Subject: Straw bedding machine on an overhead rail

Dear design office,

Our dairy farmers' cooperative wants a machine that beds cubicles from above. It hangs from a ceiling rail, carries one bale, teases it loose and throws the straw, while the driver rides along on a platform. Feed alleys are too narrow for a tractor, and bedding by hand takes an hour a day. We would take 25 a year.

The rail is an IPE 300 with its underside 5.2 m above the floor. Rafters are 2.5 m apart, with undersides at 5.68 m. Please include one 6 m length of rail with its fittings. Power is 400 V three-phase, and the machine may have a 9.3 kW motor.

Bales are square, up to 1.2 x 1.2 x 2.5 m and 750 kg, or round, up to 1.5 m across, 1.2 m wide and 400 kg. A loader puts them in at the end of the barn, where the driver, up to 120 kg, steps on from a landing 2.8 m above the floor. The machine should travel at 20 m/min and turn at 3 rpm, round and round without unwinding, inside a clear circle of 5.4 m. It should bed a strip 7 m wide. Cows and people pass below, so keep 2.1 m free. The roof allows 2,000 kg for the empty machine without rail.

The barns are dusty and damp, from -10 to 35 °C. After a power cut the driver must be able to get back to the landing without help.

Our maker is a farm-machinery welding shop. It folds sheet up to 3 m long, has two welders to spare, and has no money for moulds or press tools. We hope to sell at 48,000 euros, so building one should cost about 30,000.

Kind regards,
Purchasing, dairy cooperative

The designer's answer:

**What hangs from the beam**

I first add up the load. I expect about 1.7 t of machine, 750 kg of bale and 120 kg of driver: 2.6 t, or 25 kN. The heavy bale is long and lies near the middle of the box. A 400 kg round bale can stand at one end, so it tips the machine more. I estimate 3.3 kNm on the rail, still to be confirmed by a proof load.

The bale comes in at one end, so the platform can't stand there. Set lengthwise behind the box, it would also make the machine 5.5 m long, too much for a 5.4 m circle. I put it along one side. Driver, platform and power unit, some 430 kg, then sit 1,135 mm off the box's middle. With the driver aboard, the centre of mass moves from about 350 mm toward the platform when empty to about 230 mm with a full bale. I put the slew axis at 320 mm. The farthest point is the far disc's rim: 1,919 + 480 = 2,399 mm from the axis.

**Drives**

Separate electric drives would need six geared motors, with inverters in the straw dust. One 9.3 kW motor on an oil tank costs less, and oil motors are small enough to fit inside the spreading discs. A tandem pump of 14 and 6 cm³ keeps the rotors and discs apart from the floor, slewing and travel. At 1,450 rpm the pumps give about 20 and 8 L/min. The large one at 140 bar takes 31 Nm and the small one at its 170 bar relief 16 Nm. With losses that is about 53 Nm, and the motor gives 61 Nm. Both reliefs together ask 72 Nm, which it can give only briefly.

**Getting straw off the bale**

A ram behind the bale would need 2.5 m of stroke and as much length again. A chain floor needs neither, and it reverses. Two 80 mm pitch chains carry eighteen folded S355 slats over HDPE strips. A 750 kg bale at a friction of 0.3 needs 2.2 kN. The 50 cm³ motor and 30:1 gearbox give 700 Nm, which is 6.7 kN at the sprockets' 104.5 mm radius. The rest pushes straw into the head.

There, one rotor as tall as the working face would be 980 mm across. At 125 Nm its teeth would pull with 255 N. Two 480 mm rotors, 500 mm apart, cover the same height and pull with 520 N between them, so I take two on one chain. Spring tines above them hold whole slices back. The tine bar swings up for tall bales.

Loose straw slides down a chute onto two 960 mm discs that turn opposite ways, so both sides are served alike. At 250 rpm the rim runs at 12.6 m/s. A fall of 2.5 m takes 0.71 s, which gives 9 m without air drag. Straw brakes hard in air, so only a trial will show the 3.5 m needed to each side.

**Rail and carriage**

Two four-wheel trolleys run on the lower flange. With the round bale, 21.9 kN hangs 151 mm off the web, outside the wheels. Eccentric rollers under the opposite flange hold the carriage down. The four loaded wheels then carry 21.9 x (151 + 67) / (56 + 67) = 39 kN, or 10 kN each, about half the static rating of their 3305 bearings. Folded ribs every 625 mm stiffen the rail's 7.1 mm web. If an axle breaks, lugs land on the flange after 5 mm.

The load beam is a 150 x 100 x 5 tube. With a centred load it bends at the hanger cheeks with 12.7 kN x 0.42 m, which gives 67 MPa.

For traction I need about 1.4 kN: 0.9 to reach 20 m/min in one second and 0.5 for rolling. Two driven steel wheels at 3.2 kN each and a friction of 0.15 grip with only 1 kN. So a sprung 200 mm polyurethane tyre presses against the rail's underside with 4.6 kN. Its arm pivots 35 mm under the rail, so the pull hardly changes that pressure. At a friction of 0.6 it grips with 2.6 kN both ways, and the motor is rated for 2.0 kN. Its thrust also presses the carriage down, which adds up to 0.9 kN to a wheel and about 11 MPa to the load beam.

A bought four-point ring carries the slewing part. Load and tipping put about 3 kN on the worst of its sixteen inner M12 bolts. A 160 cm³ motor and a 17:105 gear pair give 1,200 Nm, which brings some 3,700 kg m² to 3 rpm in about a second. A rotary union with slip ring allows endless turns.

**Welded steel, cut and folded**

At 25 a year, with no tooling money, I use sawn hollow sections and laser-cut, folded sheet. S355 goes into the load beam and the cage's beams and posts, and S235 into most panels. Each box wall is one 2,640 mm sheet, within the 3 m brake. Bolts through rectangular hollow sections pass welded sleeves, so tightening doesn't dish the walls. Only the two slew-ring seats and the slew motor's bore are machined after welding. The cage stands 5 mm clear of the box on each side, and shims of 2 to 8 mm take up the welding error.

HDPE grows far more than steel, about 0.19 mm per metre and kelvin. One screw fixes each strip and the others sit in slots with 8 mm each way. The longest reach is 1,280 mm, so the slots cover 33 K either side of the fitting temperature. Strips fitted at 2 to 23 °C therefore have room from -10 to 35 °C.

**Hoses, assembly, service**

Hoses run from the valve bank along the near wall to the head. Others climb a cage post to the union, above a folded tray. Power comes by an enclosed conductor line and a towed collector.

Weldments are painted first. The rail goes up, the carriage runs on from its end, and the end stops follow. Box, floor, head, tail, spreader, cage and platform are joined on the ground. The machine is then lifted, bolted to the ring from below, and gets its union and tray. Take-up screws tension the floor chains. Two holes under the ring let a socket reach its inner bolts as the machine slews.

**Check against the brief**

- Bales: met for size. The box is 1,334 mm wide inside and narrows to about 1,210 mm beside the rotor chain. A 1.2 m high bale clears the tail bar with only 38 mm left under the tray. That is too little for a fork under the bale, so the loader has to grip or spike it. I still have to ask the cooperative whether theirs can. A 1.5 m round bale goes in diagonally, through an 1,811 mm gap. Teasing the full height is not shown: the rotors reach 958 mm above the slats, so the top 242 mm of a square bale and 542 mm of a round one must sink onto them. If a trial shows that they don't, the head needs a third rotor.
- Load of 750 kg and a 120 kg driver: to be proof-loaded. A short, dense bale of 750 kg at one end is not covered. Nor does the brief ask for one: 750 kg in the full 3.6 m³ is 208 kg/m³, but in a 1.2 m long bale it would be 434. At 208 kg/m³ a 1.8 m bale weighs 540 kg, and at the tail it may tip the machine somewhat more than the round one. Before release, rail, carriage and slewing ring must be checked and proof-loaded with that bale there.
- Rail: met, one 6 m length. Its three hangers, 2.5 m apart, fill the 180 mm up to the rafters.
- Clear circle: met, 4.80 m.
- Free height: met, 2,335 mm under the parking foot, against 2,100.
- Landing: met, the top step is at 2.82 m, the landing at 2.8.
- Travel: to be tested. 20 m/min takes 7.6 L/min of the 8 available, which leaves only 5% for leakage in the motor. If that is too little, the small pump must be a size larger.
- Slewing: met by calculation. 3 rpm takes 3.0 of the 8 L/min.
- Supply: met, 400 V and 9.3 kW.
- Mass: met by estimate. I budgeted 1,450 kg, but the parts add up to about 1,700 kg without rail, and 60 kg of oil comes on top. That leaves some 240 kg.
- Strip of 7 m: to be tested. If the straw falls short, the discs need smaller, faster motors, and their oil pressure a new sum.
- Dust, damp and cold: to be tested. The wheel, shaft and slewing bearings are sealed.
- Heat: not shown. At 35 °C the cooler sheds 3.2 kW with the oil at 75 °C; the oil circuit's losses have yet to be added up.
- Power cut: met by calculation. A metre takes 382 cm³, or nine strokes of the 45 cm³ hand pump, which also lifts the brake. It is slow: 30 m take some 255 strokes.
- Cost of 30,000 euros: not costed. One electric motor, stock sections, bought drives and no tooling serve it. Parts prices and shop hours must be totalled before release.

Three places on the platform need care against falls. A hand rail that ends on the console post reaches only 1.04 m above the tread, and the usual machinery standard asks for 1.10 m. So the rail sits 60 mm higher, and a lug welded to that post carries its end past the console roof. Away from the landing, the top of the stair opens on a fall of 2.8 m. A bought self-closing gate closes it, 1.10 m high above the top step. It is bolted to the outer stair post and shuts against the inner one, so it opens only inward. It swings over the stair, so the driver pulls it open from the deck, and it leaves him 570 mm to pass. The third place is still open: on the stair's outer side the top bar passes only 0.82 m above the front edge of the top step, and the same standard asks for 0.90 m. Before approval that bar and the two posts that carry it must go up by 80 mm.

design.py (build123d, millimetres) builds the pieces and their assembly, and ends with product, the parts list, where each made piece names the folder of its shop programs. Part 1 of 5:

FILE: design.py
"""Rail-hung straw bedding machine with a ride-on platform, two teasing rotors and two spreading discs.

x runs from the head to the tail, and the platform is on the -y (near) side.
Heights are given over the barn floor; the assembly is set down so that its parking foot is at z = 0.
Rail and carriage have a frame of their own on the slew axis: v across the rail, u along it.
"""

from collections import defaultdict
from functools import cache
from math import acos, asin, atan2, cos, degrees, dist, hypot, pi, radians, sin, tan

from build123d import *


X, Y, Z = Vector(1, 0, 0), Vector(0, 1, 0), Vector(0, 0, 1)
SIDES = NEAR, FAR = -1, 1
CLEAR = {3: 3.2, 4: 4.5, 6: 6.6, 8: 9, 10: 11, 12: 13.5, 14: 16, 16: 17.5, 20: 20.5}  # clearance holes
HEX = {6: (10, 4, 5.2, 7), 8: (13, 5.3, 6.8, 9.2), 10: (16, 6.4, 8.4, 11.4), 12: (18, 7.5, 10.8, 14.4),
       14: (21, 8.8, 12.8, 17), 16: (24, 10, 14.8, 19.6), 20: (30, 12.5, 18, 24), 30: (46, 18.7, 24, 33)}  # flats, head, nut, lock nut
THIN, SHEET, PLATE = 2, 3, 5
WELD_PLAY = 0.3  # of a hole that is slid over a tube and welded
SLIP = 0.02  # comes off a shaft that slides into a hub or a bearing
KEYS = {18: (6, 6, 3.5), 25: (8, 7, 4), 32: (10, 8, 5), 40: (12, 8, 5)}  # DIN 6885, by shaft: width, height, depth in the shaft

# Hollow sections: width, height, wall; pipes: diameter, wall
TUBE_100x60, TUBE_80x40, TUBE_80x60, TUBE_60 = (100, 60, 3), (80, 40, 4), (80, 60, 3), (60, 60, 3)
TUBE_120x60, TUBE_50, TUBE_40, TUBE_30 = (120, 60, 5), (50, 50, 3), (40, 40, 2), (30, 30, 2)
CRUSH_TUBES = {6: (10, 1.5), 10: (16, 2.5), 16: (24, 3)}  # by bolt, welded through a hollow section and dressed flush
CRUSH_HOLE = {size: tube[0] + WELD_PLAY for size, tube in CRUSH_TUBES.items()}

# Orbital motors, SAE A two-bolt flange
PILOT_D, MOTOR_BOLTS, MOTOR_FLANGE = 82.55, [(-53.2, 0), (53.2, 0)], 14
PILOT_BORE = PILOT_D + 0.05
MOTOR_SHAFT, MOTOR_SHOULDER, MOTOR_END, MOTOR_HUB, MOTOR_KEY = 25, 15, 55, 42, 32
SLEW_SHAFT, SLEW_END, SLEW_HUB, SLEW_KEY = 32, 69, 56, 45
MOTOR_SLIDE, WASHER_T = 10, 2.5
PORT_X, PORT_Y, PORT_Z = 18, 76, -50

# Rail: IPE 300, one stock length of the barn's run
RAIL_ANGLE, RAIL_Z, RAIL_L = 13.5, 5200, 6000
RAIL_W, RAIL_H, RAIL_WEB, RAIL_FLANGE, RAIL_GAUGE = 150, 300, 7.1, 10.7, 45
RAIL_TOP = RAIL_Z + RAIL_H
TRAVEL = 1880
HANGERS_U, HANGER_T, HANGER_H, HANGER_BOLTS = (-2500, 0, 2500), 15, 150, [(a * RAIL_GAUGE, b * 55) for a in SIDES for b in SIDES]
WEB_RIB, WEB_RIBS_U, RAIL_ROOT = (70, 25, 4), range(-2500, 2501, 625), 15  # channels on both sides of the web
STOP_T, STOP_FOOT = 10, 65
TIE_U, TIE_L = -780, 1950
LINE_V, LINE_Z, LINE_W, LINE_H, LINE_U = 240, 5250, 50, 70, (-2300, -300, 2300)  # enclosed conductor line
LINE_SCREW_Z = LINE_Z + LINE_H + 15
COLLECTOR_U, TOW_V, TOW_Z, TOW_PIN, TOW_FLOAT, TOW_EARTH_Z = -480, 175, 5180, 12, 30, 5090
BUFFER_L, FLAG_L, FLAG_T, SENSOR_Z = 50, 300, 15, 5380

# Trolleys and load beam
TROLLEY_U, TROLLEY_V, TROLLEY_T, TROLLEY_L = 800, 92, 12, 400
WHEEL_D, WHEEL_FLANGE_D, WHEEL_U, WHEEL_V, WHEEL_W, WHEEL_TREAD = 125, 150, 100, 35, 53, 43
WHEEL_Z = RAIL_Z + RAIL_FLANGE + WHEEL_D / 2
RACE_BORE, RACE_D, RACE_W, RACE_AT = 25, 62, 25.4, 11  # bearing 3305
RACE_SEAT, RACE_JOURNAL = RACE_D - 0.02, RACE_BORE - 0.01  # N7 round the ring that turns, g6 in the other
AXLE_COLLAR, AXLE_L, AXLE_SOCKET = TROLLEY_V - WHEEL_V, 97, 10
ROLLER_V, ROLLER_U, ROLLER_HOLE, ROLLER_SLIDE, LUG_Z, LUG_T = 91, 228, 12.5, 3, 5216, 10
CATCH, CATCH_T = (47, 75), 15
COUNTER_D, COUNTER_COLLAR, ECCENTRIC, COUNTER_U, PAD_T = 47, 24, 1, 50, 8  # eccentric cam followers KRE47 under the flange
COUNTER_Z = RAIL_Z - 0.7 - ECCENTRIC - COUNTER_D / 2  # they leave 11.4 to 13.4 for the flange, which EN 10034 allows up to 13.2
CROSSHEAD, CROSSHEAD_Z, CROSSHEAD_BOLT = (100, 50), 5095, 28
STAY, STAY_U, STAY_Z = (26.9, 3.2), 150, 5150
STOP_U = TROLLEY_U + STAY_U + STAY[0] / 2 + TRAVEL + BUFFER_L
BEAM, BEAM_L, BEAM_Z = (150, 100, 5), 1860, 4930
BEAM_TOP = BEAM_Z + BEAM[1] / 2
KING_D, KING_L, KING_WASHER, KING_LOCK, SLEEVE, SLEEVE_Z = 30, 300, 4, 6, (65, 17), 4870
KING_GRIP = CROSSHEAD_Z + CROSSHEAD[1] / 2 - SLEEVE_Z
CROWN_D, CROWN_T, CROWN_FACE, CROWN_HOLE, GUSSET_U = 560, 22, 570, 140, 100

# Traction drive, as (u, z)
PIVOT, TRAVEL_MOTOR, TYRE = (40, 5165), (169, 5060), (380, 5100)
TYRE_D, ARM_V, ARM_T, PIVOT_D, PIVOT_BLOCK, STAND_V = 200, 80, 8, 20, 40, 55
DRIVE_CHAIN_V, DRIVE_SHAFT_L, DRIVE_KEY, DRIVE_KEY_V = -55, 252, 90, -16
SPRING_U, SPRING_D, SPRING_WIRE, SPRING_L, SPRING_FREE, SEAT_T, DIMPLE = 545, 60, 10, 100, 120, 6, 3
BRIDGE, BRIDGE_Z = (50, 20), 5110
OVAL_BOLTS, OVAL_FLANGE = [(-49.5, 0), (49.5, 0)], 13  # UCFL205

# Slew: four-point ring with external teeth
SLEW_X, SLEW_Y, SLEW_Z, SLEW_T, DOUBLER_T = -10, -320, 4720, 10, 8
UNDER_Z = SLEW_Z - SLEW_T - DOUBLER_T
RING_H, RACE_H, RING_BORE, RING_RACE, INNER_PCD, OUTER_PCD, RING_BOLTS = 56, 44.5, 472, 544, 498, 585, 16
MODULE, RING_TEETH, PINION_TEETH, BACKLASH, PINION_NECK = 6, 105, 17, 0.4, 12
PINION_V = -MODULE * (RING_TEETH + PINION_TEETH) / 2
RING_SEAT, RING_SEAT_T, SPIGOT_H, SPIGOT_EDGE, ACCESS_D = (640, 530), 17, 3, 0.5, 32
SEAT_SPIGOT, CROWN_SPIGOT = RING_RACE + 1 - 0.1, RING_BORE - 0.1  # in the bores of the outer and the inner ring
RING_Z = SLEW_Z - SLEW_T + RING_SEAT_T
CROWN_Z = RING_Z + RING_H
UNION_PCD, UNION_ARM, UNION_FLANGE, UNION_HEAD, UNION_R = 186, 160, 10, 55, 65
HEAD_PORT, HEAD_PORT_Z = 28, 49
UNION_PORTS = [(y, z) for y in (40, 0, -40) for z in (-148, -108)]  # four hoses, mains, limit lead
TRAY_W, TRAY_H, TRAY_SCREWS = 420, 95, [(x, s * 237) for x in (-100, -290) for s in SIDES]

# Cage
HEAD_POST_X, TAIL_POST_X, CAGE_Y, CAGE_TOP, HEAD_POST_Z = -990, 500, 775, 4800, 2975
POST_Y, HEAD_POST_Y = CAGE_Y - TUBE_80x40[1] / 2, CAGE_Y - TUBE_100x60[1] / 2
SIDE_BEAM, SIDE_BEAM_X = (40, 100, 3), (-1027, 527)
CROSS_BEAM, CROSS_Z, MID_BEAM_X = (60, 100, 3), 4710, -520
SLEW_L, SLEW_W = TAIL_POST_X - MID_BEAM_X - CROSS_BEAM[0], 2 * (CAGE_Y + SLEW_Y)
KNEE = 315
KNEE_L = hypot(KNEE, KNEE)
STUB_X, STUB_Z, STUB_TOP, STUB_BOLT, TOP_RAIL_Z = 1700, 3325, 3575, 3360, 3530
BRACE_RUN, BRACE_RISE = STUB_X - TAIL_POST_X - TUBE_80x40[0] / 2, 1115
POST_BOLTS, HEAD_BOLTS, HEAD_BOLT_X = (2700, 3280), (3140, 3850), -970
SHIM_T = 5  # the cage stands this far clear of the box on each side; shims of 2 to 8 are picked to fill the gap
CORNER_BOLT, CORNER_BOLT_Z, GUSSET_IN, GUSSET_BOLT = 20, 4778, 27, (10, -60)
SIDE_BEAM_Z = CAGE_TOP - SIDE_BEAM[1] / 2
GUSSET_Z = CAGE_TOP - SIDE_BEAM[1]
CORNERS = [((post - end * CORNER_BOLT, CORNER_BOLT_Z), (tip - end * (GUSSET_IN + GUSSET_BOLT[0]), GUSSET_Z + GUSSET_BOLT[1]))
           for end, post, tip in zip(SIDES, (HEAD_POST_X, TAIL_POST_X), SIDE_BEAM_X)]  # x and z of the two bolts at head and tail

# Box
BOX_Y, WALL_X0, WALL_X1, WALL_Z, WALL_TOP, WALL_LIP = 667, -900, 1740, 2820, 3435, 35
WALL_Y = BOX_Y + SHEET
RIB_Y, RIB_TOP = WALL_Y + TUBE_80x60[1] / 2, WALL_TOP - WALL_LIP - 2
BELLY, BELLY_Z, SILL_TOP = (80, 100, 3), 2550, 2650
UPRIGHT_X, UPRIGHT_Y, UPRIGHT_Z, UPRIGHT_TOP = -950, 680, 2400, 4050
PAN_X0, PAN_X1, PAN_Z, TONGUE_X, TONGUE_Y = -895, 1340, 2936.5, -1110, 430
MEMBERS_X = (-790, -105, 580, 1265)
STRIP, STRIP_X, STRIP_L, STRIP_SCREWS = (60, 10), 220, 2230, (-1070, 0, 1090)
STRIP_SLIDE = 8  # of strips and runners on their outer screws, each way
GUIDE, GUIDE_X, GUIDE_L, RUNNER_H, RUNNER_NOSE = (60, 30, 2), 300, 2860, 25, 60
RUNNER_HOLE, RUNNER_SLOT, RUNNER_GAP = -60, -1340, 2  # two runners meet over the middle of each guide
RUNNER_SCREWS = (RUNNER_SLOT, RUNNER_HOLE, -RUNNER_HOLE, -RUNNER_SLOT)
STIFFENER, LEDGE_AT, WALL_STIFFENER_AT, WALL_BRACKET_Z, WALL_BRACKET_L = (5, 35, 235), (-1352, 3475), (-15, 3278), 2875, 110
HOSE_BRACKETS = [(-290, 2980), (-540, 2980), (-290, 3368), (-780, 3368)]
LEG_H, SINK_D = 270, 14.4
TAIL_TUBE, TAIL_TUBE_AT, TAIL_BAR, TAIL_BAR_Z, TAIL_ARM_Y = (76.1, 2.9), (1810, 2980), (48.3, 2.6), 3345, 635
TAIL_TUBE_Y, TAIL_BAR_Y, TAIL_END_Y = BOX_Y + 10, TAIL_ARM_Y + 14, BOX_Y - WASHER_T
TAIL_BOLTS = [(STUB_X, 2720), (STUB_X, 2980)]

# Chains: pitch, roller, inner width, plate height, plate thickness
FLOOR_CHAIN, ROTOR_CHAIN, DRIVE_CHAIN = (80, 12.5, 20, 25, 3.5), (19.05, 12.07, 11.7, 16, 2), (15.875, 10.16, 9.7, 14, 1.6)
FLOOR_TEETH, ROTOR_TEETH, JOCKEY_TEETH, DRIVE_TEETH, TYRE_TEETH = 8, 17, 15, 11, 33

# Chain floor
SHAFT_D, FLOOR_X, FLOOR_Z, CHAIN_Y = 40, -1080, 2855, 500
IDLER_X = FLOOR_X + 32 * FLOOR_CHAIN[0]
FLOOR_SHAFT, IDLER_HALF, GEARBOX_KEY, LONG_KEY, SHORT_KEY = (-704, 830), 640, 100, 63, 28
HUB_D, HUB_L, HUB_SCREW, SPROCKET_T, SPROCKET_AT = 70, 70, 12, 15, 45
SLAT_L, SLAT_W, SLAT_H, SLAT_WEB, SLAT_EVERY, SLAT_BOLT, LUG_THREAD = 1160, 50, 40, 32, 4, 46, 9
TAKE_UP_Y, TAKE_UP_GAP, TAKE_UP_NOSE, TAKE_UP_RAIL, TAKE_UP_T = 612, 102, 88, (15, 25), 20  # UCT208
TAKE_UP_X = MEMBERS_X[-1] + TUBE_50[0] / 2
SQUARE_BOLTS, BEARING_FLANGE = [(a * 51, b * 51) for a in SIDES for b in SIDES], 15  # UCF208
GEARBOX_W, GEARBOX_IN, GEARBOX_ANGLE, GEARBOX_LUG, GEARBOX_RATIO = 110, 150, 145, (95, -125), 30
TORQUE_BLOCK = (106, 30)

# Head
CHEEK_Y, CHEEK_X = 650, -1520
ROTOR_X, ROTORS_Z, ROTOR_MOTOR = -1330, (3230, 3730), (-1143, 3480)
ROTOR_D, ROTOR_TUBE, ROTOR_L, ROTOR_HALF, ROTOR_CHAIN_Y = 480, (139.7, 3), 1120, 704, -603
STARS, STAR_T, STAR_PITCH, STAR_TEETH, STAR_TWIST = 9, 4, 130, 6, 20
COVER, COVER_BOLTS, SPACER_L = (230, 210), [(0, -85), (0, 85)], 65
SPACER = (16, 3)
JOCKEY, JOCKEY_SLIDE, JOCKEY_BLOCK, JOCKEY_BOLT, JOCKEY_W = (-1262, 3578), 30, (90, 40, 30), 30, 18
LINER_Z, LINER_NOSE, LINER_TAIL, LINER_RAMP = (-110, 610), -100, 270, 60  # from the lower rotor
LINER_BOLTS, NOSE_BOLTS = [(-1150, 3150), (-1150, 3800), (-1300, 3420)], [(-1410, 3380), (-1410, 3580)]
HOOD_X, HOOD_Z, HOOD_SHOULDER, HOOD_CROWN, HOOD_TIP = -1823, 2995, 3915, (-1642, 4145), (-1070, 4165)
HOOD_BOLTS = [(-1500, 3040), (-1500, 3440), (-1500, 3840)]
COMB, COMB_X, COMB_Z, COMB_BOSS, BOSS_L, TINES_Y = (42.4, 3.2), -1030, 4095, (60, 8.5), 40, range(-520, 521, 260)
TINE_WIRE = 7
# The comb swings up for tall bales: at 30 deg its bar is 60 over a 1200 bale, and 90 clear of a round one of 1500
COMB_ARM, COMB_SWING, CLAMP_R, CLAMP_ANGLE, PIN_HOLE, NOTCH = 420, 45, 260, -5, 12.3, (-8, 100)
COMB_PIVOT, BOSS_Y = (COMB_X - COMB_ARM, COMB_Z), CHEEK_Y - PLATE + BOSS_L / 2

# Spreader
DISC_X, DISC_Y, DISC_Z, DISC_D, PADDLES = -1740, 510, 2490, 960, 4
SPAR, SPAR_Z, SPAR_L = (60, 80, 3), 2440, 2760
SPAR_X0 = UPRIGHT_X + TUBE_100x60[0] / 2
SPAR_X1, DISC_ARM_L = SPAR_X0 + SPAR[0], SPAR_X0 - DISC_X + 105
STRUT, STRUT_FOOT, STRUT_HEAD = (40, 8), (-480, SPAR_Z), (-170, 2860)
WING_Y, WING_W, WING_TOP, WING_BOLT = 1070, 680, 2740, 250
PEDESTAL, PEDESTAL_Z, PEDESTAL_T = (170, 110), 2700, 10
DRUM, DRUM_H = (273, 3), 250
VANE_T, PADDLE_T, PADDLE_H, PADDLE_BOLTS = 4, 8, 310, [(190, 190), (370, 45)]
CHUTE_TOP, CHUTE_KNEE, CHUTE_TIP, CHUTE_Y, CHUTE_GAP = (-984, 2645), (-1230, 2497), -1620, 640, 15

# Platform
DECK_X0, DECK_X1, DECK_Y, DECK_Z, KICK_TOP = 20, 1485, -1495, 2370, 2780
DECK_W, DECK_MID = -CAGE_Y - DECK_Y, (DECK_Y - CAGE_Y) / 2
WALK_W = DECK_W - 2 * SHEET
OUTER_Y, INNER_Y = (DECK_MID + s * (WALK_W - TUBE_50[0]) / 2 for s in SIDES)
FOOT_Z, CONSOLE_TOP, RAIL_POST_TOP = DECK_Z + 10, 3440, 3485
PANEL_X = TAIL_POST_X - TUBE_50[0] / 2
HAND_RAIL, HAND_RAIL_Z, BAR, BARS_Z, STAIR_BARS_Z = (33.7, 2), 3462, (21.3, 2), (2560, 2840, 3120), (2830, 3120, 3460)
RAIL_LUG = (40, 105)  # carries the hand rail's end above the console post
BAY = DECK_X1 - TUBE_50[0] - TAIL_POST_X - TUBE_50[0] / 2
STAIR_X, STAIR_Z, STAIR_TOP, STEP, STAIR_RISE, GRAB_Z = 1880, 2750, 3830, 228, 335, 3780
GRAB_X, TREAD = STUB_X - (GRAB_Z - STUB_TOP) * BRACE_RUN / BRACE_RISE, (890, 700)
GRAB_RAIL, GRAB_L, STAIR_SILL, ROOF_EDGE = (26.9, 3.2), 420, (50, 80, 3), (25, 3345)
STEP_RUN, STEP_TREAD, STUD, STUD_PITCH = 205, (690, 175), (6, 2.5), (50, 40)  # embossed studs: across the top, high
STEPS_X, STEPS_Z = (103, 300), (STEP, 2 * STEP - 6)
# The gate hangs on the outer stair post, and shuts against the inner one's head side
GATE_Z, GATE, GATE_BAR, GATE_START, GATE_TIP = 3552, (557, 750), 25, 20, 612
GATE_PAD_T, GATE_FOOT, GATE_HINGE_H, GATE_EAR, GATE_PIN, GATE_OUT, GATE_BOLT = 12, 38, 324, 12, 12, 13, 60
GATE_X, GATE_Y = STAIR_X - GATE_BAR / 2, OUTER_Y + TUBE_50[0] / 2 + GATE_PAD_T + PLATE + GATE_OUT

# Power unit
TANK_X, TANK_Y, TANK, TANK_FOOT, FOOT_X, FOOT_BOLT = 240, -1160, (340, 554, 457), (50, 30, 3), 120, 302
TANK_Z = DECK_Z + SHEET + TANK_FOOT[1]
RIM_T, GASKET_T, LID_T = 8, 2, 6
LID_Z = TANK_Z + TANK[2] + RIM_T + GASKET_T
LID = (TANK[0] + 10, TANK[1] + 16)
LID_SCREWS = [(s * 152, y) for s in SIDES for y in (-258, -155, -25, 115, 258)] + [(0, -261), (0, 261)]
PUMP_Y, B5_D, B5_PCD, B5_SPIGOT, BELL_FLANGE, BELL_L, B5_FLANGE = -90, 300, 265, 230, 20, 150, 14  # IEC 132 B5
PUMP_BOLTS = [(a * 35.7, b) for a in SIDES for b in (-32.5, 63.7)]  # group 2 flange
PUMP_SHAFT, PUMP_END, PUMP_KEY = 18, 45, 25  # parallel shaft with a DIN 6885 key
FILTER_AT, BREATHER_AT, FLOAT_AT, PRESSURE_AT, SUCTION_AT = (-75, 207), (-105, 90), (0, 150), [(50, 117), (50, 205)], (112, 170)
COOLER, COOLER_AT, COOLER_FOOT = (60, 280, 270), (-245, 90), 4
COOLER_BOLTS, COOLER_PORTS = [(-42, -100), (-42, 100)], [(117, 235), (117, 150)]
DRAIN_Y, DRAIN_BOSS, PUMP_PORT, PUMP_PORTS_Z = 200, (32, 16), (42, 15.6), (-65, -160)
GAUGE_X, GAUGE_Z, GAUGE_BOLT = 90, 385, 38

# Controls
VALVE_Y, VALVE_Z, VALVE_W, LEVERS_Y, LEVER_AT = -955, 3220, 234, range(-88, 89, 44), (-42, 85)
VALVE_BOLTS = [(a * 50, b * 35) for a in SIDES for b in SIDES]
HAND_PUMP_AT, HAND_PUMP_BOLTS, HAND_PUMP_PORTS, HAND_LEVER_AT = (-930, 2560), [(-55, 0), (55, 0)], [(-22, 0), (22, 0)], (75, 80)
VALVE_ROWS, VALVE_DEPTH = (35, 0, -35), 92
CASE, CASE_Y, CASE_Z, CASE_WALL, CASE_LID = (400, 200, 165), -1220, 3305, 3, 20
CASE_BOLTS = [(a * 120, b * 82) for a in SIDES for b in SIDES]
CASE_SCREWS = [(a * (CASE[0] / 2 - 9), b * (CASE[1] / 2 - 9)) for a in SIDES for b in SIDES]
GLANDS = [(40, 130), (-41, 70), (105, 50), (135, 50), (150, 95), (120, 95), (60, 50)]  # supply, motor; oil, creep, limits, neutral, fan
GLAND_SIZES, GLAND_Y = {25: GLANDS[:2], 16: GLANDS[2:]}, [CASE_Y + x for x, _ in GLANDS]
BUTTONS = ISOLATOR_AT, START_AT, STOP_AT = (-70, 30), (15, 30), (80, 30)
EARTH_AT, CABLE_WAY, CABLE_WAY_Z = (5, -80), (340, 70, 30), 3030
DIN_AT, DIN_L, DIN_SCREW, BOSS_H = (-47, 0), 292, 141, 12
BOARD, BOARD_AT, BOARD_T = (84, 150), (146, 0), 1.6
TERMINALS = {"supply": (-25, 68), "stop": (-12.5, 68), "contactor": (0, 68), "oil": (-25, -68), "limits": (19, -68), "creep": (0, -68),
             "start": (25, 68), "neutral": (-12.5, -68), "relay": (12.5, 68)}
BOARD_HOLES = [(a * 37, b * 70) for a in SIDES for b in SIDES]


# ---------------------------------------------------------------- sketches and features

def hollow(width, height, wall):
    """A cold-formed hollow section."""
    with BuildSketch() as section:
        RectangleRounded(width, height, 2 * wall)
        RectangleRounded(width - 2 * wall, height - 2 * wall, wall, mode=Mode.SUBTRACT)
    return section.sketch


def ring(outside, inside=0):
    with BuildSketch() as section:
        Circle(outside / 2)
        if inside:
            Circle(inside / 2, mode=Mode.SUBTRACT)
    return section.sketch


def pipe(diameter, wall):
    return ring(diameter, diameter - 2 * wall)


def oblong(width, height, radius=0, at=(0, 0)):
    with BuildSketch() as shape:
        with Locations(at):
            RectangleRounded(width, height, radius) if radius else Rectangle(width, height)
    return shape.sketch


def slot(start, end, width):
    with BuildSketch() as shape:
        SlotCenterPoint(((start[0] + end[0]) / 2, (start[1] + end[1]) / 2), end, width)
    return shape.sketch


def hexagon(flats, points=((0, 0),)):
    with BuildSketch() as shape:
        with Locations(*points):
            RegularPolygon(flats / 2, 6, major_radius=False)
    return shape.sketch


def dots(diameter, points):
    with BuildSketch() as shape:
        with Locations(*points):
            Circle(diameter / 2)
    return shape.sketch


def outline(points, radius=0):
    """A polygon, with its corners rounded."""
    if sum(a[0] * b[1] - a[1] * b[0] for a, b in zip(points, points[1:] + points[:1])) < 0:
        points = points[::-1]
    with BuildSketch() as shape:
        Polygon(*points, align=None)
        if radius:
            fillet(shape.vertices(), radius)
    return shape.sketch


def bend_radius(thickness):
    return thickness if thickness <= SHEET else 1.5 * thickness


def folded(points, thickness):
    """The section of a sheet that is folded along this middle line."""
    with BuildSketch() as section:
        with BuildLine():
            FilletPolyline(*points, radius=bend_radius(thickness) + thickness / 2)
        trace(line_width=thickness)
    return section.sketch


def polar(radius, angle, centre=(0, 0)):
    return centre[0] + radius * cos(radians(angle)), centre[1] + radius * sin(radians(angle))


def bolt_circle(diameter, count):
    return [polar(diameter / 2, (k + 0.5) * 360 / count) for k in range(count)]


def side_view(x, z):
    """A plane for sketches in the machine's x and z, for a piece whose origin lies at this x and z."""
    return Plane(origin=(-x, 0, -z), x_dir=X, z_dir=-Y)


def end_view(y, z):
    return Plane(origin=(0, -y, -z), x_dir=Y, z_dir=X)


def level(z):
    return Plane.XY.offset(z)


def slab(sketch, thickness, mode=Mode.ADD):
    """Extrudes evenly to both sides."""
    extrude(sketch, thickness / 2, both=True, mode=mode)


def cut(sketch, depth=8000):
    slab(sketch, depth, Mode.SUBTRACT)


def holes(plane, diameter, points=((0, 0),), depth=8000):
    cut(plane * dots(diameter, points), depth)


def turned(profile, mode=Mode.ADD):
    """Revolves (radius, z) points about z."""
    revolve(Plane.XZ * outline(profile), Axis.Z, mode=mode)


def keyway_top(shaft):
    return shaft / 2 + KEYS[shaft][1] - KEYS[shaft][2] + 0.3


def keyway(shaft):
    """The keyway of a hub on z, toward +x."""
    cut(oblong(keyway_top(shaft), KEYS[shaft][0], at=(keyway_top(shaft) / 2, 0)))


def key_outline(shaft, z, length):
    """A key's outline on the floor of its seat, in a shaft on z."""
    width, _, depth = KEYS[shaft]
    return Plane.YZ.offset(shaft / 2 - depth) * slot((0, z - (length - width) / 2), (0, z + (length - width) / 2), width)


def motor_holes(plane, at):
    holes(plane, PILOT_D + 0.45, [at])
    holes(plane, CLEAR[12], [(at[0] + a, at[1] + b) for a, b in MOTOR_BOLTS])


def motor_slots(plane, at, slide):
    """The motor slides this far to tension its chain."""
    for width, offset in [(PILOT_D + 0.45, 0)] + [(CLEAR[12], a) for a, _ in MOTOR_BOLTS]:
        cut(plane * slot((at[0] + offset, at[1]), (at[0] + offset + slide, at[1]), width))


def mitred(section, length, start, end):
    """A length along z, measured on its axis, whose ends lean by these angles toward +x."""
    extrude(level(-100) * section, length + 200)
    split(bisect_by=Plane(origin=(0, 0, 0), z_dir=(-sin(radians(start)), 0, cos(radians(start)))), keep=Keep.TOP)
    split(bisect_by=Plane(origin=(0, 0, length), z_dir=(-sin(radians(end)), 0, cos(radians(end)))), keep=Keep.BOTTOM)


def gear(teeth):
    """An involute spur gear of the slew's module, with a gap on +x."""
    pitch = MODULE * teeth / 2
    base, root, tip = pitch * cos(radians(20)), pitch - 1.25 * MODULE, pitch + MODULE
    involute = lambda r: degrees(tan(acos(base / r)) - acos(base / r))
    half_gap = lambda r: 90 / teeth + degrees(BACKLASH / 2 / pitch) + involute(r) - involute(pitch)
    start = max(base, root)
    radii = [start + (tip - start) * (k / 5) ** 2 for k in range(6)]
    with BuildSketch() as shape:
        with BuildLine():
            for k in range(teeth):
                a, b = k * 360 / teeth, (k + 1) * 360 / teeth
                up, down = [polar(r, a + half_gap(r)) for r in radii], [polar(r, b - half_gap(r)) for r in radii]
                floor = [polar(root, b + s * half_gap(start)) for s in SIDES]
                Spline(*up)
                RadiusArc(up[-1], down[-1], -tip)
                Spline(*down)
                RadiusArc(*floor, -root)
                if base > root:
                    Line(down[0], floor[0])
                    Line(floor[1], polar(start, b + half_gap(start)))
        make_face()
        if base > root:
            fillet([v for v in shape.vertices() if hypot(v.X, v.Y) < root + 0.1], MODULE / 2)
    return shape.sketch


def pitch_radius(chain, teeth):
    return chain[0] / 2 / sin(pi / teeth)


def sprocket(chain, teeth):
    """A chain wheel's outline, with a roller seat on +x."""
    radius, seat = pitch_radius(chain, teeth), chain[1] / 2 + 0.1
    with BuildSketch() as shape:
        Circle(radius + 0.25 * chain[1])
        with PolarLocations(radius, teeth):
            Circle(seat, mode=Mode.SUBTRACT)
            flank = [polar(seat, 125), polar(2 * seat, 35, polar(seat, 125))]
            Polygon(*[(x, -y) for x, y in flank], *flank[::-1], align=None, mode=Mode.SUBTRACT)
    return shape.sketch


def chain_run(chain, wheels):
    """The pins of a chain that runs anticlockwise round wheels of (centre, teeth), and the angle of a seat on each wheel.

    A wheel on the chain's back has its teeth counted negative.
    """
    radii = [pitch_radius(chain, teeth) for _, teeth in wheels]
    leaves = []
    for k, (a, _) in enumerate(wheels):
        n = (k + 1) % len(wheels)
        b = wheels[n][0]
        leaves.append(degrees(atan2(b[1] - a[1], b[0] - a[0]) - asin((radii[n] - radii[k]) / dist(a, b))) - 90)
    spans = [(polar(radii[k], leaves[k], wheels[k][0]), polar(radii[n], leaves[k], wheels[n][0]))
             for k in range(len(wheels)) for n in [(k + 1) % len(wheels)]]
    wraps = [(leaves[k] - leaves[k - 1]) * teeth / 360 % abs(teeth) for k, (_, teeth) in enumerate(wheels)]
    free = sum(dist(*span) for span in spans)
    step = free / (round(sum(wraps) + free / chain[0]) - sum(wraps))
    pins, seats, ahead = [], [], 0
    for k, (centre, teeth) in enumerate(wheels):
        seats.append(leaves[k - 1] + ahead * 360 / teeth + 180 * (teeth < 0))
        while ahead < wraps[k] - 1e-6:
            pins.append(polar(radii[k], leaves[k - 1] + ahead * 360 / teeth, centre))
            ahead += 1
        ahead -= wraps[k]
        while ahead < dist(*spans[k]) / step - 1e-6:
            pins.append(polar(ahead * step, leaves[k] + 90, spans[k][0]))
            ahead += 1
        ahead -= dist(*spans[k]) / step
    return pins, seats


def links(pins):
    """The middle and the heading of each link."""
    return [(((a[0] + b[0]) / 2, (a[1] + b[1]) / 2), degrees(atan2(b[1] - a[1], b[0] - a[0]))) for a, b in zip(pins, pins[1:] + pins[:1])]


def link_plates(chain, spots):
    with BuildSketch() as shape:
        with Locations(*[Pos(*middle) * Rot(0, 0, heading) for middle, heading in spots]):
            SlotCenterToCenter(chain[0], chain[3])
    return shape.sketch


def chain_loop(chain, pins, lugs=()):
    _, roller, width, _, plate = chain
    with BuildPart() as p:
        slab(dots(roller, pins), width + 4 * plate + 2)
        for first, inside in ((1, width / 2), (0, width / 2 + plate + 0.2)):
            for z in (inside, -inside - plate):
                extrude(level(z) * link_plates(chain, links(pins)[first::2]), plate)
        if lugs:
            root = width / 2 + plate + 1
            lug = Plane.XZ * (oblong(36, SLAT_BOLT + 12 - root, at=(0, (SLAT_BOLT + 12 + root) / 2)) - dots(8, [(0, SLAT_BOLT)]))
            extrude([(spot * lug).face() for spot in lugs], -LUG_THREAD)
    return p.part


FLOOR_PINS, FLOOR_SEATS = chain_run(FLOOR_CHAIN, [((0, 0), FLOOR_TEETH), ((IDLER_X - FLOOR_X, 0), FLOOR_TEETH)])
SLAT_SPOTS = [Pos(*middle) * Rot(0, 0, heading) * Pos(0, -FLOOR_CHAIN[3] / 2) for middle, heading in links(FLOOR_PINS)[::SLAT_EVERY]]
ROTOR_WHEELS = [((ROTOR_X, ROTORS_Z[0]), ROTOR_TEETH), (ROTOR_MOTOR, ROTOR_TEETH), (JOCKEY, -JOCKEY_TEETH), ((ROTOR_X, ROTORS_Z[1]), ROTOR_TEETH)]
ROTOR_PINS, ROTOR_SEATS = chain_run(ROTOR_CHAIN, [((x - ROTOR_X, z - ROTORS_Z[0]), teeth) for (x, z), teeth in ROTOR_WHEELS])
DRIVE_PINS, DRIVE_SEATS = chain_run(DRIVE_CHAIN, [((0, 0), TYRE_TEETH), ((TRAVEL_MOTOR[0] - TYRE[0], TRAVEL_MOTOR[1] - TYRE[1]), DRIVE_TEETH)])


def length_of(section, length):
    """A sawn length of stock, along z from 0."""
    with BuildPart() as p:
        extrude(section, length)
    return p.part


def cross_piece(section, length):
    """A sawn length of stock, along y about its middle."""
    with BuildPart() as p:
        slab(Plane.XZ * section, length)
    return p.part


def cap_for(section):
    """A plate that closes a hollow section, set in by half a wall for the weld."""
    width, height, wall = section
    with BuildPart() as p:
        extrude(oblong(width - wall, height - wall, 1.5 * wall), SHEET)
    return p.part


# ---------------------------------------------------------------- crush tubes and caps

def crush_tube(size, length):
    with BuildPart() as p:
        slab(pipe(*CRUSH_TUBES[size]), length)
    return p.part


def make_crush_tube_16x100():
    return crush_tube(16, TUBE_100x60[0])


def make_crush_tube_16x60():
    return crush_tube(16, TUBE_100x60[1])


def make_crush_tube_16x50():
    return crush_tube(16, TUBE_50[1])


def make_crush_tube_16x40():
    return crush_tube(16, TUBE_80x40[1])


def make_crush_tube_10x60():
    return crush_tube(10, SPAR[0])


def make_crush_tube_10x40():
    return crush_tube(10, SIDE_BEAM[0])


def make_crush_tube_10x30():
    return crush_tube(10, TANK_FOOT[1])


def make_crush_tube_6x30():
    return crush_tube(6, GUIDE[1])


def make_tie_crush_tube():
    return crush_tube(10, TUBE_30[1])


def make_spar_cap():
    return cap_for(SPAR)


def make_tail_bar_cap():
    return length_of(ring(TAIL_BAR[0] - 2), THIN)


# ---------------------------------------------------------------- rail fittings

def make_rail_hanger():
    return length_of(hollow(*TUBE_120x60), HANGER_H)


def make_hanger_flange():  # one on the rail, one under the rafter
    with BuildPart() as p:
        extrude(oblong(RAIL_W, 165, 8), HANGER_T)
        holes(Plane.XY, CLEAR[16], HANGER_BOLTS + [(0, 0)])
    return p.part


def make_web_rib():  # ties the running flange to the top one, inside the wheels
    width, depth, wall = WEB_RIB
    half, back, end = (width - wall) / 2, depth - wall / 2, RAIL_H / 2 - RAIL_FLANGE - WELD_PLAY
    with BuildPart() as p:
        slab(folded([(0, -half), (back, -half), (back, half), (0, half)], wall), 2 * end)
        for s in SIDES:  # sniped for the rail's root radius
            cut(Plane.XZ * outline([(0, s * (end - RAIL_ROOT)), (RAIL_ROOT - 0.5, s * end), (0, s * end)]))
    return p.part


def make_side_tie():
    with BuildPart() as p:
        extrude(Plane.YZ.offset(-25) * hollow(*TUBE_30), TIE_L)
        holes(Plane.XY, CRUSH_HOLE[10], [(0, 0), (TIE_L - 50, 0)])
    return p.part


def make_end_stop():
    with BuildPart() as p:
        slab(Plane.YZ * folded([(STOP_FOOT + 30, -STOP_T / 2), (0, -STOP_T / 2), (0, -95)], STOP_T), RAIL_W - 10)
        holes(Plane.XY, CLEAR[12], [(s * RAIL_GAUGE, STOP_FOOT) for s in SIDES])
        holes(Plane.XZ, CLEAR[10], [(0, STAY_Z - RAIL_Z)])
    return p.part


def make_limit_flag():
    return cross_piece(oblong(FLAG_T, 40), FLAG_L)


def make_line_bracket():
    reach = LINE_V + LINE_W / 2 + 5 + PLATE / 2 - RAIL_GAUGE
    with BuildPart() as p:
        slab(Plane.XZ * folded([(-25, PLATE / 2), (reach, PLATE / 2), (reach, LINE_SCREW_Z - RAIL_TOP - 20)], PLATE), 40)
        holes(Plane.XY, CLEAR[10])
        holes(Plane.YZ, CLEAR[8], [(0, LINE_SCREW_Z - RAIL_TOP)])
    return p.part


# ---------------------------------------------------------------- trolleys

def make_trolley_plate():
    half, view = TROLLEY_L / 2, end_view(0, WHEEL_Z)
    edge = [(90, 5055), (half, 5125), (half, 5300), (half - 45, 5345), (60, 5345), (22, SENSOR_Z + 22)]
    with BuildPart() as p:
        slab(view * outline(edge + [(-u, z) for u, z in edge[::-1]], 15), TROLLEY_T)
        holes(view, CLEAR[20], [(s * WHEEL_U, WHEEL_Z) for s in SIDES])
        holes(view, CLEAR[16], [(s * u, z) for s in SIDES for u, z in ((CROSSHEAD_BOLT, CROSSHEAD_Z), (STAY_U, STAY_Z))])
        holes(view, COUNTER_COLLAR, [(s * COUNTER_U, COUNTER_Z) for s in SIDES])
        holes(view, 18, [(0, SENSOR_Z)])  # M18 x 1 for a limit switch
    return p.part


def make_roller_pad():
    with BuildPart() as p:
        extrude(slot((-COUNTER_U, 0), (COUNTER_U, 0), 44), PAD_T)
        holes(Plane.XY, COUNTER_COLLAR, [(s * COUNTER_U, 0) for s in SIDES])
    return p.part


def make_drop_lug():  # stands on edge on the trolley plate, and lands on the rail's flange if an axle breaks
    reach, height = CATCH
    with BuildPart() as p:
        slab(Plane.XZ * outline([(0, 0), (0, height), (-15, height), (-reach, 25), (-reach, 0)]), CATCH_T)
    return p.part


def make_roller_lug():  # the slot sets its roller to flanges 148 to 154 wide
    with BuildPart() as p:
        extrude(oblong(60, 2 * (ROLLER_U - TROLLEY_L / 2), 4, at=(-6, 0)), LUG_T)
        cut(slot((-ROLLER_SLIDE, 0), (ROLLER_SLIDE, 0), ROLLER_HOLE))
    return p.part


WHEEL_OUTSIDE = [(WHEEL_D / 2 - 2, 0), (WHEEL_D / 2, 2), (WHEEL_D / 2, WHEEL_TREAD), (WHEEL_FLANGE_D / 2 - 1, WHEEL_TREAD + 2),
                 (WHEEL_FLANGE_D / 2, WHEEL_TREAD + 3), (WHEEL_FLANGE_D / 2, WHEEL_W - 1), (WHEEL_FLANGE_D / 2 - 1, WHEEL_W)]
WHEEL_INSIDE = [(RACE_D / 2 + 1, 0), (RACE_SEAT / 2, 1), (RACE_SEAT / 2, RACE_AT + RACE_W), (RACE_D / 2 - 4, RACE_AT + RACE_W), (RACE_D / 2 - 4, WHEEL_W)]
WHEEL_GROOVE = (65, RACE_AT - 2.15, RACE_AT)  # DIN 472: diameter, from, to


def make_trolley_wheel():
    diameter, start, end = WHEEL_GROOVE
    with BuildPart() as p:
        turned(WHEEL_OUTSIDE + WHEEL_INSIDE[::-1])
        extrude(level(start) * ring(diameter), end - start, mode=Mode.SUBTRACT)
    return p.part


AXLE_OUTSIDE = [(RACE_BORE / 2 - 1, 5), (RACE_JOURNAL / 2, 6), (RACE_JOURNAL / 2, RACE_AT + RACE_W), (16, RACE_AT + RACE_W),
                (16, RACE_AT + RACE_W + 3), (19, RACE_AT + RACE_W + 6), (19, AXLE_COLLAR), (10, AXLE_COLLAR), (10, AXLE_L - 2), (8, AXLE_L)]
AXLE_GROOVE = (23.9, RACE_AT - 1.3, RACE_AT)  # DIN 471


def closed(profile):
    return [(0, profile[0][1]), *profile, (0, profile[-1][1])]


def groove(diameter, start, end):
    extrude(level(start) * ring(diameter + 5, diameter), end - start, mode=Mode.SUBTRACT)


def make_wheel_axle():
    with BuildPart() as p:
        turned(closed(AXLE_OUTSIDE))
        groove(*AXLE_GROOVE)
        extrude(level(AXLE_L) * ring(AXLE_SOCKET), -AXLE_SOCKET - 3, mode=Mode.SUBTRACT)
        extrude(level(AXLE_L) * hexagon(AXLE_SOCKET), -AXLE_SOCKET, mode=Mode.SUBTRACT)  # a key holds it here while its nut is tightened
    return p.part


def make_trolley_stay():
    return length_of(pipe(*STAY), 2 * TROLLEY_V)


def make_crosshead():
    with BuildPart() as p:
        slab(Plane.YZ * oblong(*CROSSHEAD), 2 * TROLLEY_V)
        holes(Plane.XY, KING_D + 0.5)
        for s in SIDES:
            holes(Plane.YZ.offset(s * TROLLEY_V), 16, [(-CROSSHEAD_BOLT, 0), (CROSSHEAD_BOLT, 0)], depth=2 * 34)
    return p.part


# ---------------------------------------------------------------- load beam and traction drive

def make_load_beam():
    with BuildPart() as p:
        slab(Plane.XZ * hollow(*BEAM), BEAM_L)
        holes(Plane.XY, SLEEVE[0] + WELD_PLAY, [(0, s * TROLLEY_U) for s in SIDES])
    return p.part


def make_beam_cap():
    return cap_for(BEAM)


def make_king_pin_sleeve():
    return length_of(pipe(*SLEEVE), KING_GRIP - CROSSHEAD[1])


def spigot(diameter):
    return closed([(diameter / 2, 0), (diameter / 2, SPIGOT_H - SPIGOT_EDGE), (diameter / 2 - SPIGOT_EDGE, SPIGOT_H)])


def make_crown_plate():  # its seat, spigot and motor bore are cut in one set-up after welding
    raw = level(-SPIGOT_H)
    with BuildPart() as p:
        extrude(raw * ring(CROWN_D), SPIGOT_H + CROWN_T)
        extrude(raw * outline([(0, -220), (0, 220), (PINION_V - 60, 70), (PINION_V - 60, -70)], 20), SPIGOT_H + CROWN_T)  # the slew motor's ear
        extrude(raw * ring(CROWN_FACE), SPIGOT_H, mode=Mode.SUBTRACT)
        turned([(r, -z) for r, z in spigot(CROWN_SPIGOT)])
        holes(Plane.XY, CROWN_HOLE)
        for s in SIDES:  # windows between the cheeks and gussets
            cut(oblong(105, 170, 25, at=(s * 150, 0)))
            cut(oblong(120, 95, 25, at=(0, s * 165)))
        holes(Plane.XY, PILOT_BORE, [(PINION_V, 0)])
        holes(Plane.XY, 12, bolt_circle(INNER_PCD, RING_BOLTS) + [(PINION_V, u) for u, _ in MOTOR_BOLTS])
        holes(Plane.XY, 8, bolt_circle(UNION_PCD, 4))
    return p.part


def make_hanger_cheek():
    foot = CROWN_Z + CROWN_T
    edge = [(255, foot), (255, foot + 30), (380, BEAM_Z - 45), (380, BEAM_Z + 25)]
    with BuildPart() as p:
        slab(end_view(0, foot) * outline(edge + [(-u, z) for u, z in edge[::-1]]), ARM_T)
        cut(Plane.YZ * oblong(150, 46, 20, at=(0, 35)))  # for hoses and spanner
    return p.part


def make_hanger_gusset():
    with BuildPart() as p:
        slab(Plane.XZ * outline([(0, 0), (170, 0), (170, 15), (15, 135), (0, 135)]), ARM_T)
    return p.part


def make_tow_arm():  # its fork tows the collector by a pin, and leaves it free across the rail and upright
    pin = TOW_Z - BEAM_TOP
    with BuildPart() as p:
        slab(Plane.XZ * folded([(0, PLATE / 2), (TOW_V, PLATE / 2), (TOW_V, pin + TOW_FLOAT + 5)], PLATE), 60)
        cut(Plane.YZ * slot((0, pin - TOW_FLOAT), (0, pin + 2 * TOW_FLOAT), TOW_PIN + 0.4))
        holes(Plane.YZ, CLEAR[6], [(0, TOW_EARTH_Z - BEAM_TOP)])
    return p.part


def make_pivot_block():  # close under the rail, so that the tyre's pull hardly changes its pressure
    with BuildPart() as p:
        slab(Plane.YZ * oblong(PIVOT_BLOCK, PIVOT_BLOCK), 2 * ARM_V - 1)
        holes(Plane.YZ, PIVOT_D)
        extrude(ring(8), PIVOT_BLOCK, mode=Mode.SUBTRACT)
    return p.part


def make_pivot_stand():
    half, foot = PIVOT_BLOCK / 2, BEAM_TOP - PIVOT[1]
    with BuildPart() as p:
        slab(Plane.YZ * outline([(-90, foot), (40, foot), (half, -half), (-half, -half)]), ARM_T)
    return p.part


def bar_profile(diameter, start, end, edge=1):
    return [(diameter / 2 - edge, start), (diameter / 2, start + edge), (diameter / 2, end - edge), (diameter / 2 - edge, end)]


PIVOT_CLIP = ARM_V + ARM_T + 0.3
PIVOT_OUTSIDE = bar_profile(PIVOT_D - 0.06, -PIVOT_CLIP - 6, PIVOT_CLIP + 6)
PIVOT_GROOVES = [(19, -PIVOT_CLIP - 1.3, -PIVOT_CLIP), (19, PIVOT_CLIP, PIVOT_CLIP + 1.3)]  # DIN 471


def make_pivot_pin():
    with BuildPart() as p:
        turned(closed(PIVOT_OUTSIDE))
        for each in PIVOT_GROOVES:
            groove(*each)
    return p.part


def make_drive_arm():
    view = end_view(*PIVOT)
    with BuildPart() as p:
        slab(view * outline([(12, 5140), (95, 4995), (240, 4995), (460, 5055), (580, 5095), (580, 5145), (330, 5145), (70, 5192), (12, 5192)], 15), ARM_T)
        holes(view, PIVOT_D, [PIVOT])
        motor_slots(view, TRAVEL_MOTOR, -MOTOR_SLIDE)
        holes(view, 36, [TYRE])
        holes(view, CLEAR[14], [(TYRE[0] + u, TYRE[1]) for u, _ in OVAL_BOLTS])
    return p.part


def make_arm_bridge():
    with BuildPart() as p:
        slab(Plane.YZ * oblong(*BRIDGE, at=(0, BRIDGE[1] / 2)), 2 * ARM_V)
        holes(Plane.XY, 16)
    return p.part


DRIVE_SHAFT_OUTSIDE = bar_profile(MOTOR_SHAFT - SLIP, -DRIVE_SHAFT_L / 2, DRIVE_SHAFT_L / 2)


def make_tyre_shaft():
    with BuildPart() as p:
        turned(closed(DRIVE_SHAFT_OUTSIDE))
        extrude(key_outline(MOTOR_SHAFT, DRIVE_KEY_V, DRIVE_KEY), 10, mode=Mode.SUBTRACT)
    return p.part


SEAT_OUTSIDE = [(30, 0), (31, 1), (31, SEAT_T), (19, SEAT_T), (19, SEAT_T + 10), (17, SEAT_T + 12)]


def make_spring_seat():
    with BuildPart() as p:
        turned(closed(SEAT_OUTSIDE))
        extrude(ring(17), DIMPLE, mode=Mode.SUBTRACT)
    return p.part


def make_tyre_spring():
    return length_of(pipe(SPRING_D, SPRING_WIRE), SPRING_L)


# ---------------------------------------------------------------- slew

def make_slew_plate():
    with BuildPart() as p:
        extrude(oblong(SLEW_L, SLEW_W), SLEW_T)
        chamfer(p.edges().filter_by(Axis.Z), 240)
        holes(Plane.XY, RING_SEAT[0] + WELD_PLAY)
        holes(Plane.XY, CLEAR[10], TRAY_SCREWS[2:])  # room for the screws' tips
    return p.part


def make_slew_doubler():
    with BuildPart() as p:
        extrude(ring(860), DOUBLER_T)
        holes(Plane.XY, 260)
        holes(Plane.XY, CLEAR[12], bolt_circle(OUTER_PCD, RING_BOLTS))
        holes(Plane.XY, ACCESS_D, [(0, s * INNER_PCD / 2) for s in SIDES])  # slewing brings each bolt of the inner ring over these for a socket
        holes(Plane.XY, 8, TRAY_SCREWS + [(UNION_ARM, 0)])
    return p.part


def make_slew_seat():  # stands on the doubler, and is faced after the cage is welded
    with BuildPart() as p:
        extrude(ring(RING_SEAT[0]), -RING_SEAT_T)
        turned(spigot(SEAT_SPIGOT))
        holes(Plane.XY, RING_SEAT[1])
        holes(Plane.XY, CLEAR[12], bolt_circle(OUTER_PCD, RING_BOLTS))
    return p.part


def make_slew_tray():
    half, top, floor = TRAY_W / 2, -THIN / 2, THIN / 2 - TRAY_H
    with BuildPart() as p:
        extrude(Plane.YZ.offset(-780) * folded([(-half - 45, top), (-half, top), (-half, floor), (half, floor), (half, top), (half + 45, top)], THIN), 705, dir=X)
        cut(Plane.XZ * outline([(-790, 5), (-790, -46), (-450, -46), (-330, -15), (-330, 5)]))  # clears the middle beam
        cut(Plane.XZ * oblong(50, 30, 4, at=(-162, 0)))  # clears two bolts of the ring
        for s in SIDES:
            cut(outline([(-700, s * 300), (-700, s * (half - 12)), (-780, s * (half - 90)), (-790, s * (half - 90)), (-790, s * 300)]))
        holes(Plane.XY, CLEAR[8], TRAY_SCREWS)
    return p.part


def bore_profile(diameter, length):
    return [(diameter / 2 + 0.5, 0), (diameter / 2, 0.5), (diameter / 2, length - 0.5), (diameter / 2 + 0.5, length)]


PINION_TIP = MODULE * (PINION_TEETH + 2) / 2
PINION_OUTSIDE = [(29, 0), (30, 1), (30, PINION_NECK), (PINION_TIP, PINION_NECK), (PINION_TIP, SLEW_HUB)]


def make_slew_pinion():
    with BuildPart() as p:
        extrude(level(PINION_NECK) * gear(PINION_TEETH), SLEW_HUB - PINION_NECK, dir=Z)
        turned(closed(PINION_OUTSIDE[:3]))
        turned(closed(bore_profile(SLEW_SHAFT, SLEW_HUB)), Mode.SUBTRACT)
        keyway(SLEW_SHAFT)
    return p.part


def make_end_washer():
    return length_of(ring(45, CLEAR[8]), PLATE)


# ---------------------------------------------------------------- cage

def make_head_post():
    with BuildPart() as p:
        extrude(hollow(*TUBE_100x60), CAGE_TOP - HEAD_POST_Z)
        holes(side_view(HEAD_POST_X, HEAD_POST_Z), CRUSH_HOLE[16], [(HEAD_BOLT_X, z) for z in HEAD_BOLTS])
        holes(side_view(HEAD_POST_X, HEAD_POST_Z), CRUSH_HOLE[10], CORNERS[0])
    return p.part


def make_tail_post():
    with BuildPart() as p:
        extrude(hollow(*TUBE_80x40), CAGE_TOP - BELLY_Z)
        holes(Plane.XZ, CRUSH_HOLE[16], [(0, z - BELLY_Z) for z in POST_BOLTS])
        holes(side_view(TAIL_POST_X, BELLY_Z), CRUSH_HOLE[10], CORNERS[1])
    return p.part


def make_head_post_cap():
    return cap_for(TUBE_100x60)


def make_tail_post_cap():
    return cap_for(TUBE_80x40)


def make_side_beam():
    with BuildPart() as p:
        extrude(Plane.YZ * hollow(*SIDE_BEAM), SIDE_BEAM_X[1] - SIDE_BEAM_X[0])
        holes(side_view(SIDE_BEAM_X[0], SIDE_BEAM_Z), CRUSH_HOLE[10], [upper for upper, _ in CORNERS])
    return p.part


def make_head_beam():
    return cross_piece(hollow(*CROSS_BEAM), 2 * (CAGE_Y - TUBE_100x60[1]))


def make_tail_beam():
    return cross_piece(hollow(*CROSS_BEAM), 2 * (CAGE_Y - TUBE_80x40[1]))

def make_middle_beam():
    return cross_piece(hollow(*CROSS_BEAM), 2 * CAGE_Y)


def make_slew_bearer():
    return cross_piece(hollow(*CROSS_BEAM), SLEW_L)


def make_corner_plate():
    with BuildPart() as p:
        slab(Plane.YZ * outline([(0, 15), (0, -220), (15, -220), (50, -170), (50, 15)], 3), PLATE)
    return p.part


def make_corner_gusset():
    with BuildPart() as p:
        slab(Plane.XZ * outline([(-15, 0), (-15, -190), (35, -190), (120, -15), (120, 0)]), PLATE)
        holes(Plane.XZ, CLEAR[10], [GUSSET_BOLT])
    return p.part


def make_knee_brace():
    with BuildPart() as p:
        mitred(hollow(*TUBE_30), KNEE_L, -45, 45)
    return p.part


BRACE_ANGLE, BRACE_L = degrees(atan2(BRACE_RISE, BRACE_RUN)), hypot(BRACE_RUN, BRACE_RISE)


def make_long_brace():
    with BuildPart() as p:
        mitred(hollow(*TUBE_40), BRACE_L, BRACE_ANGLE - 90, BRACE_ANGLE)
    return p.part


def make_brace_foot():
    with BuildPart() as p:
        extrude(hollow(*TUBE_80x40), STUB_TOP - STUB_Z)
        holes(Plane.XZ, CRUSH_HOLE[16], [(0, STUB_BOLT - STUB_Z)])
    return p.part


def make_top_rail():
    return length_of(hollow(*TUBE_30), STUB_X - TAIL_POST_X - TUBE_80x40[0])


def shim(width, height, at):
    """It slides in sideways over its bolt."""
    with BuildPart() as p:
        slab(Plane.XZ * oblong(width, height, 4, at), SHIM_T)
        cut(Plane.XZ * slot((0, 0), (-width, 0), CLEAR[16]))
    return p.part


def make_head_shim():
    return shim(90, 360, (UPRIGHT_X - HEAD_BOLT_X, 80))


def make_tail_shim():
    return shim(64, 64, (0, 0))


# ---------------------------------------------------------------- box

def make_far_wall():
    middle, top, lip = SHEET / 2, WALL_TOP - WALL_Z - SHEET / 2, SHEET / 2 + TUBE_80x60[1]
    view, tab = side_view(0, WALL_Z), WALL_X1 - TUBE_80x40[0]
    with BuildPart() as p:
        extrude(Plane.YZ.offset(WALL_X0) * folded([(lip, top + SHEET / 2 - WALL_LIP), (lip, top), (middle, top), (middle, 0), (middle - 50, -60)], SHEET),
                WALL_X1 - WALL_X0, dir=X)
        cut(view * oblong(200, 200, 2, at=(tab + 94, WALL_Z - 90)))  # the lower fold stops short of the tail
        extrude(view * outline([(tab, WALL_Z + 20), (tab, SILL_TOP - 45), (WALL_X1, SILL_TOP - 45), (WALL_X1, WALL_Z + 20)]), SHEET, dir=Y)
        holes(view, CLEAR[16], [(TAIL_POST_X, POST_BOLTS[1]), (STUB_X, STUB_BOLT)])
        holes(view, CLEAR[12], TAIL_BOLTS + [STRUT_HEAD])
    return p.part


def make_near_wall():
    with BuildPart() as p:
        mirror(make_far_wall(), Plane.XZ)
    return p.part


def make_wall_rib():
    with BuildPart() as p:
        extrude(hollow(*TUBE_80x60), RIB_TOP - SILL_TOP)
        holes(Plane.XZ, CRUSH_HOLE[16], [(0, z - SILL_TOP) for z in POST_BOLTS])
    return p.part


def make_wall_block():
    with BuildPart() as p:
        slab(hollow(*TUBE_80x60), 2 * (RIB_TOP - STUB_BOLT))
        holes(Plane.XZ, CRUSH_HOLE[16])
    return p.part


def make_wall_gusset():
    with BuildPart() as p:
        slab(Plane.YZ * outline([(0, 0), (TUBE_80x60[1], 0), (TUBE_80x60[1], -8), (5, -72), (0, -72)]), SHEET)
    return p.part


def make_wall_bracket():  # beside the rib, where the wall's lower fold begins
    out = TUBE_80x60[1] - SHEET / 2
    with BuildPart() as p:
        slab(Plane.YZ * folded([(0, -SHEET / 2), (out, -SHEET / 2), (out, -60)], SHEET), WALL_BRACKET_L)
    return p.part


def make_stiffener():
    return length_of(oblong(*STIFFENER[:2]), STIFFENER[2])


def make_belly_beam():
    return cross_piece(hollow(*BELLY), 2 * (WALL_Y + TUBE_80x60[1]))


def make_head_upright():
    with BuildPart() as p:
        extrude(hollow(*TUBE_100x60), UPRIGHT_TOP - UPRIGHT_Z)
        holes(side_view(UPRIGHT_X, UPRIGHT_Z), CRUSH_HOLE[16], [(HEAD_BOLT_X, z) for z in HEAD_BOLTS])
        holes(Plane.YZ, CRUSH_HOLE[16], [(0, SPAR_Z - UPRIGHT_Z)])
    return p.part


def make_head_sill():
    return cross_piece(hollow(*TUBE_60), 2 * CHEEK_Y)


def make_tail_sill():
    return cross_piece(hollow(*TUBE_80x40), 2 * BOX_Y)


def make_cross_member():
    return cross_piece(hollow(*TUBE_50), 2 * BOX_Y)


def make_track_bearer():  # under the chains, from one cross member to the next
    return length_of(hollow(*TUBE_30), MEMBERS_X[1] - MEMBERS_X[0] - TUBE_50[0])


def make_hose_bracket():
    with BuildPart() as p:
        slab(Plane.YZ * folded([(-SHEET / 2, -35), (-SHEET / 2, -SHEET / 2), (-130, -SHEET / 2), (-130, 22)], SHEET), 30)
    return p.part


def make_floor_pan():
    with BuildPart() as p:
        slab(Plane.XZ * folded([(TONGUE_X, -35), (TONGUE_X, -THIN / 2), (PAN_X1, -THIN / 2)], THIN), 2 * BOX_Y)
        for s in SIDES:  # a tongue runs on between the sprockets, over their shaft
            cut(oblong(400, 400, 10, at=(PAN_X0 - 200, s * (TONGUE_Y + 200))))
        holes(Plane.XY, CLEAR[6], [(STRIP_X + x, s * CHAIN_Y) for x in STRIP_SCREWS for s in SIDES])
    return p.part


def plastic_strip(width, height, start, end, fixed, sliding):
    """One screw fixes it; countersunk slots at the others let it grow and shrink with the weather."""
    with BuildPart() as p:
        extrude(Plane.YZ.offset(start) * oblong(width, height, at=(0, height / 2)), end - start)
        holes(Plane.XY, CLEAR[6], [(fixed, 0)])
        for x in sliding:
            cut(slot((x - STRIP_SLIDE, 0), (x + STRIP_SLIDE, 0), CLEAR[6]))
        chamfer(p.faces().sort_by(Axis.Z)[-1].inner_wires().edges(), (SINK_D - CLEAR[6]) / 2)
    return p.part


def make_wear_strip():
    return plastic_strip(*STRIP, -STRIP_L / 2, STRIP_L / 2, STRIP_SCREWS[1], STRIP_SCREWS[::2])


def make_return_runner():  # begins under the sprocket with a sloping nose, so that a sagging slat finds no edge
    with BuildPart() as p:
        add(plastic_strip(GUIDE[0], RUNNER_H, -GUIDE_L / 2, -RUNNER_GAP / 2, RUNNER_HOLE, [RUNNER_SLOT]))
        split(bisect_by=Plane(origin=(-GUIDE_L / 2, 0, 0), z_dir=(cos(radians(RUNNER_NOSE)), 0, -sin(radians(RUNNER_NOSE)))), keep=Keep.TOP)
    return p.part


def make_return_guide():
    with BuildPart() as p:
        slab(Plane.YZ * hollow(*GUIDE), GUIDE_L)
        holes(Plane.XY, CRUSH_HOLE[6], [(x, 0) for x in RUNNER_SCREWS])
    return p.part


def make_take_up_lug():
    view = end_view(TAKE_UP_Y, FLOOR_Z)
    with BuildPart() as p:
        slab(view * outline([(580, 2775), (622, 2775), (BOX_Y, 2832), (BOX_Y, PAN_Z - THIN), (580, PAN_Z - THIN)]), TAKE_UP_T)
        holes(Plane.YZ, 20)
    return p.part


def make_take_up_rail():
    return length_of(oblong(*TAKE_UP_RAIL), 280)


def make_parking_leg():
    return length_of(hollow(*TUBE_80x40), LEG_H)


def make_parking_foot():
    with BuildPart() as p:
        extrude(oblong(130, 70, 8), PLATE)
        holes(Plane.XY, 10)  # drain
    return p.part


def make_tail_wall():
    low, high = WALL_X1 + 4, WALL_X1 + 42
    with BuildPart() as p:
        slab(side_view(WALL_X1, SILL_TOP) * folded([(low, 2612), (low, 2785), (high, 2800), (high, 2926), (low - 20, 2926)], THIN), 2 * (TAIL_END_Y - PLATE))
    return p.part


def make_tail_end_plate():
    view = side_view(*TAIL_TUBE_AT)
    with BuildPart() as p:
        slab(view * outline([(1670, 2660), (1752, 2660), (1752, 2775), (1792, 2792), (1792, 2910), (1862, 2950), (1862, 3010), (1835, 3032), (1670, 3032)], 8), PLATE)
        holes(view, TAIL_TUBE[0] + WELD_PLAY, [TAIL_TUBE_AT])
        holes(view, CLEAR[12], TAIL_BOLTS)
    return p.part
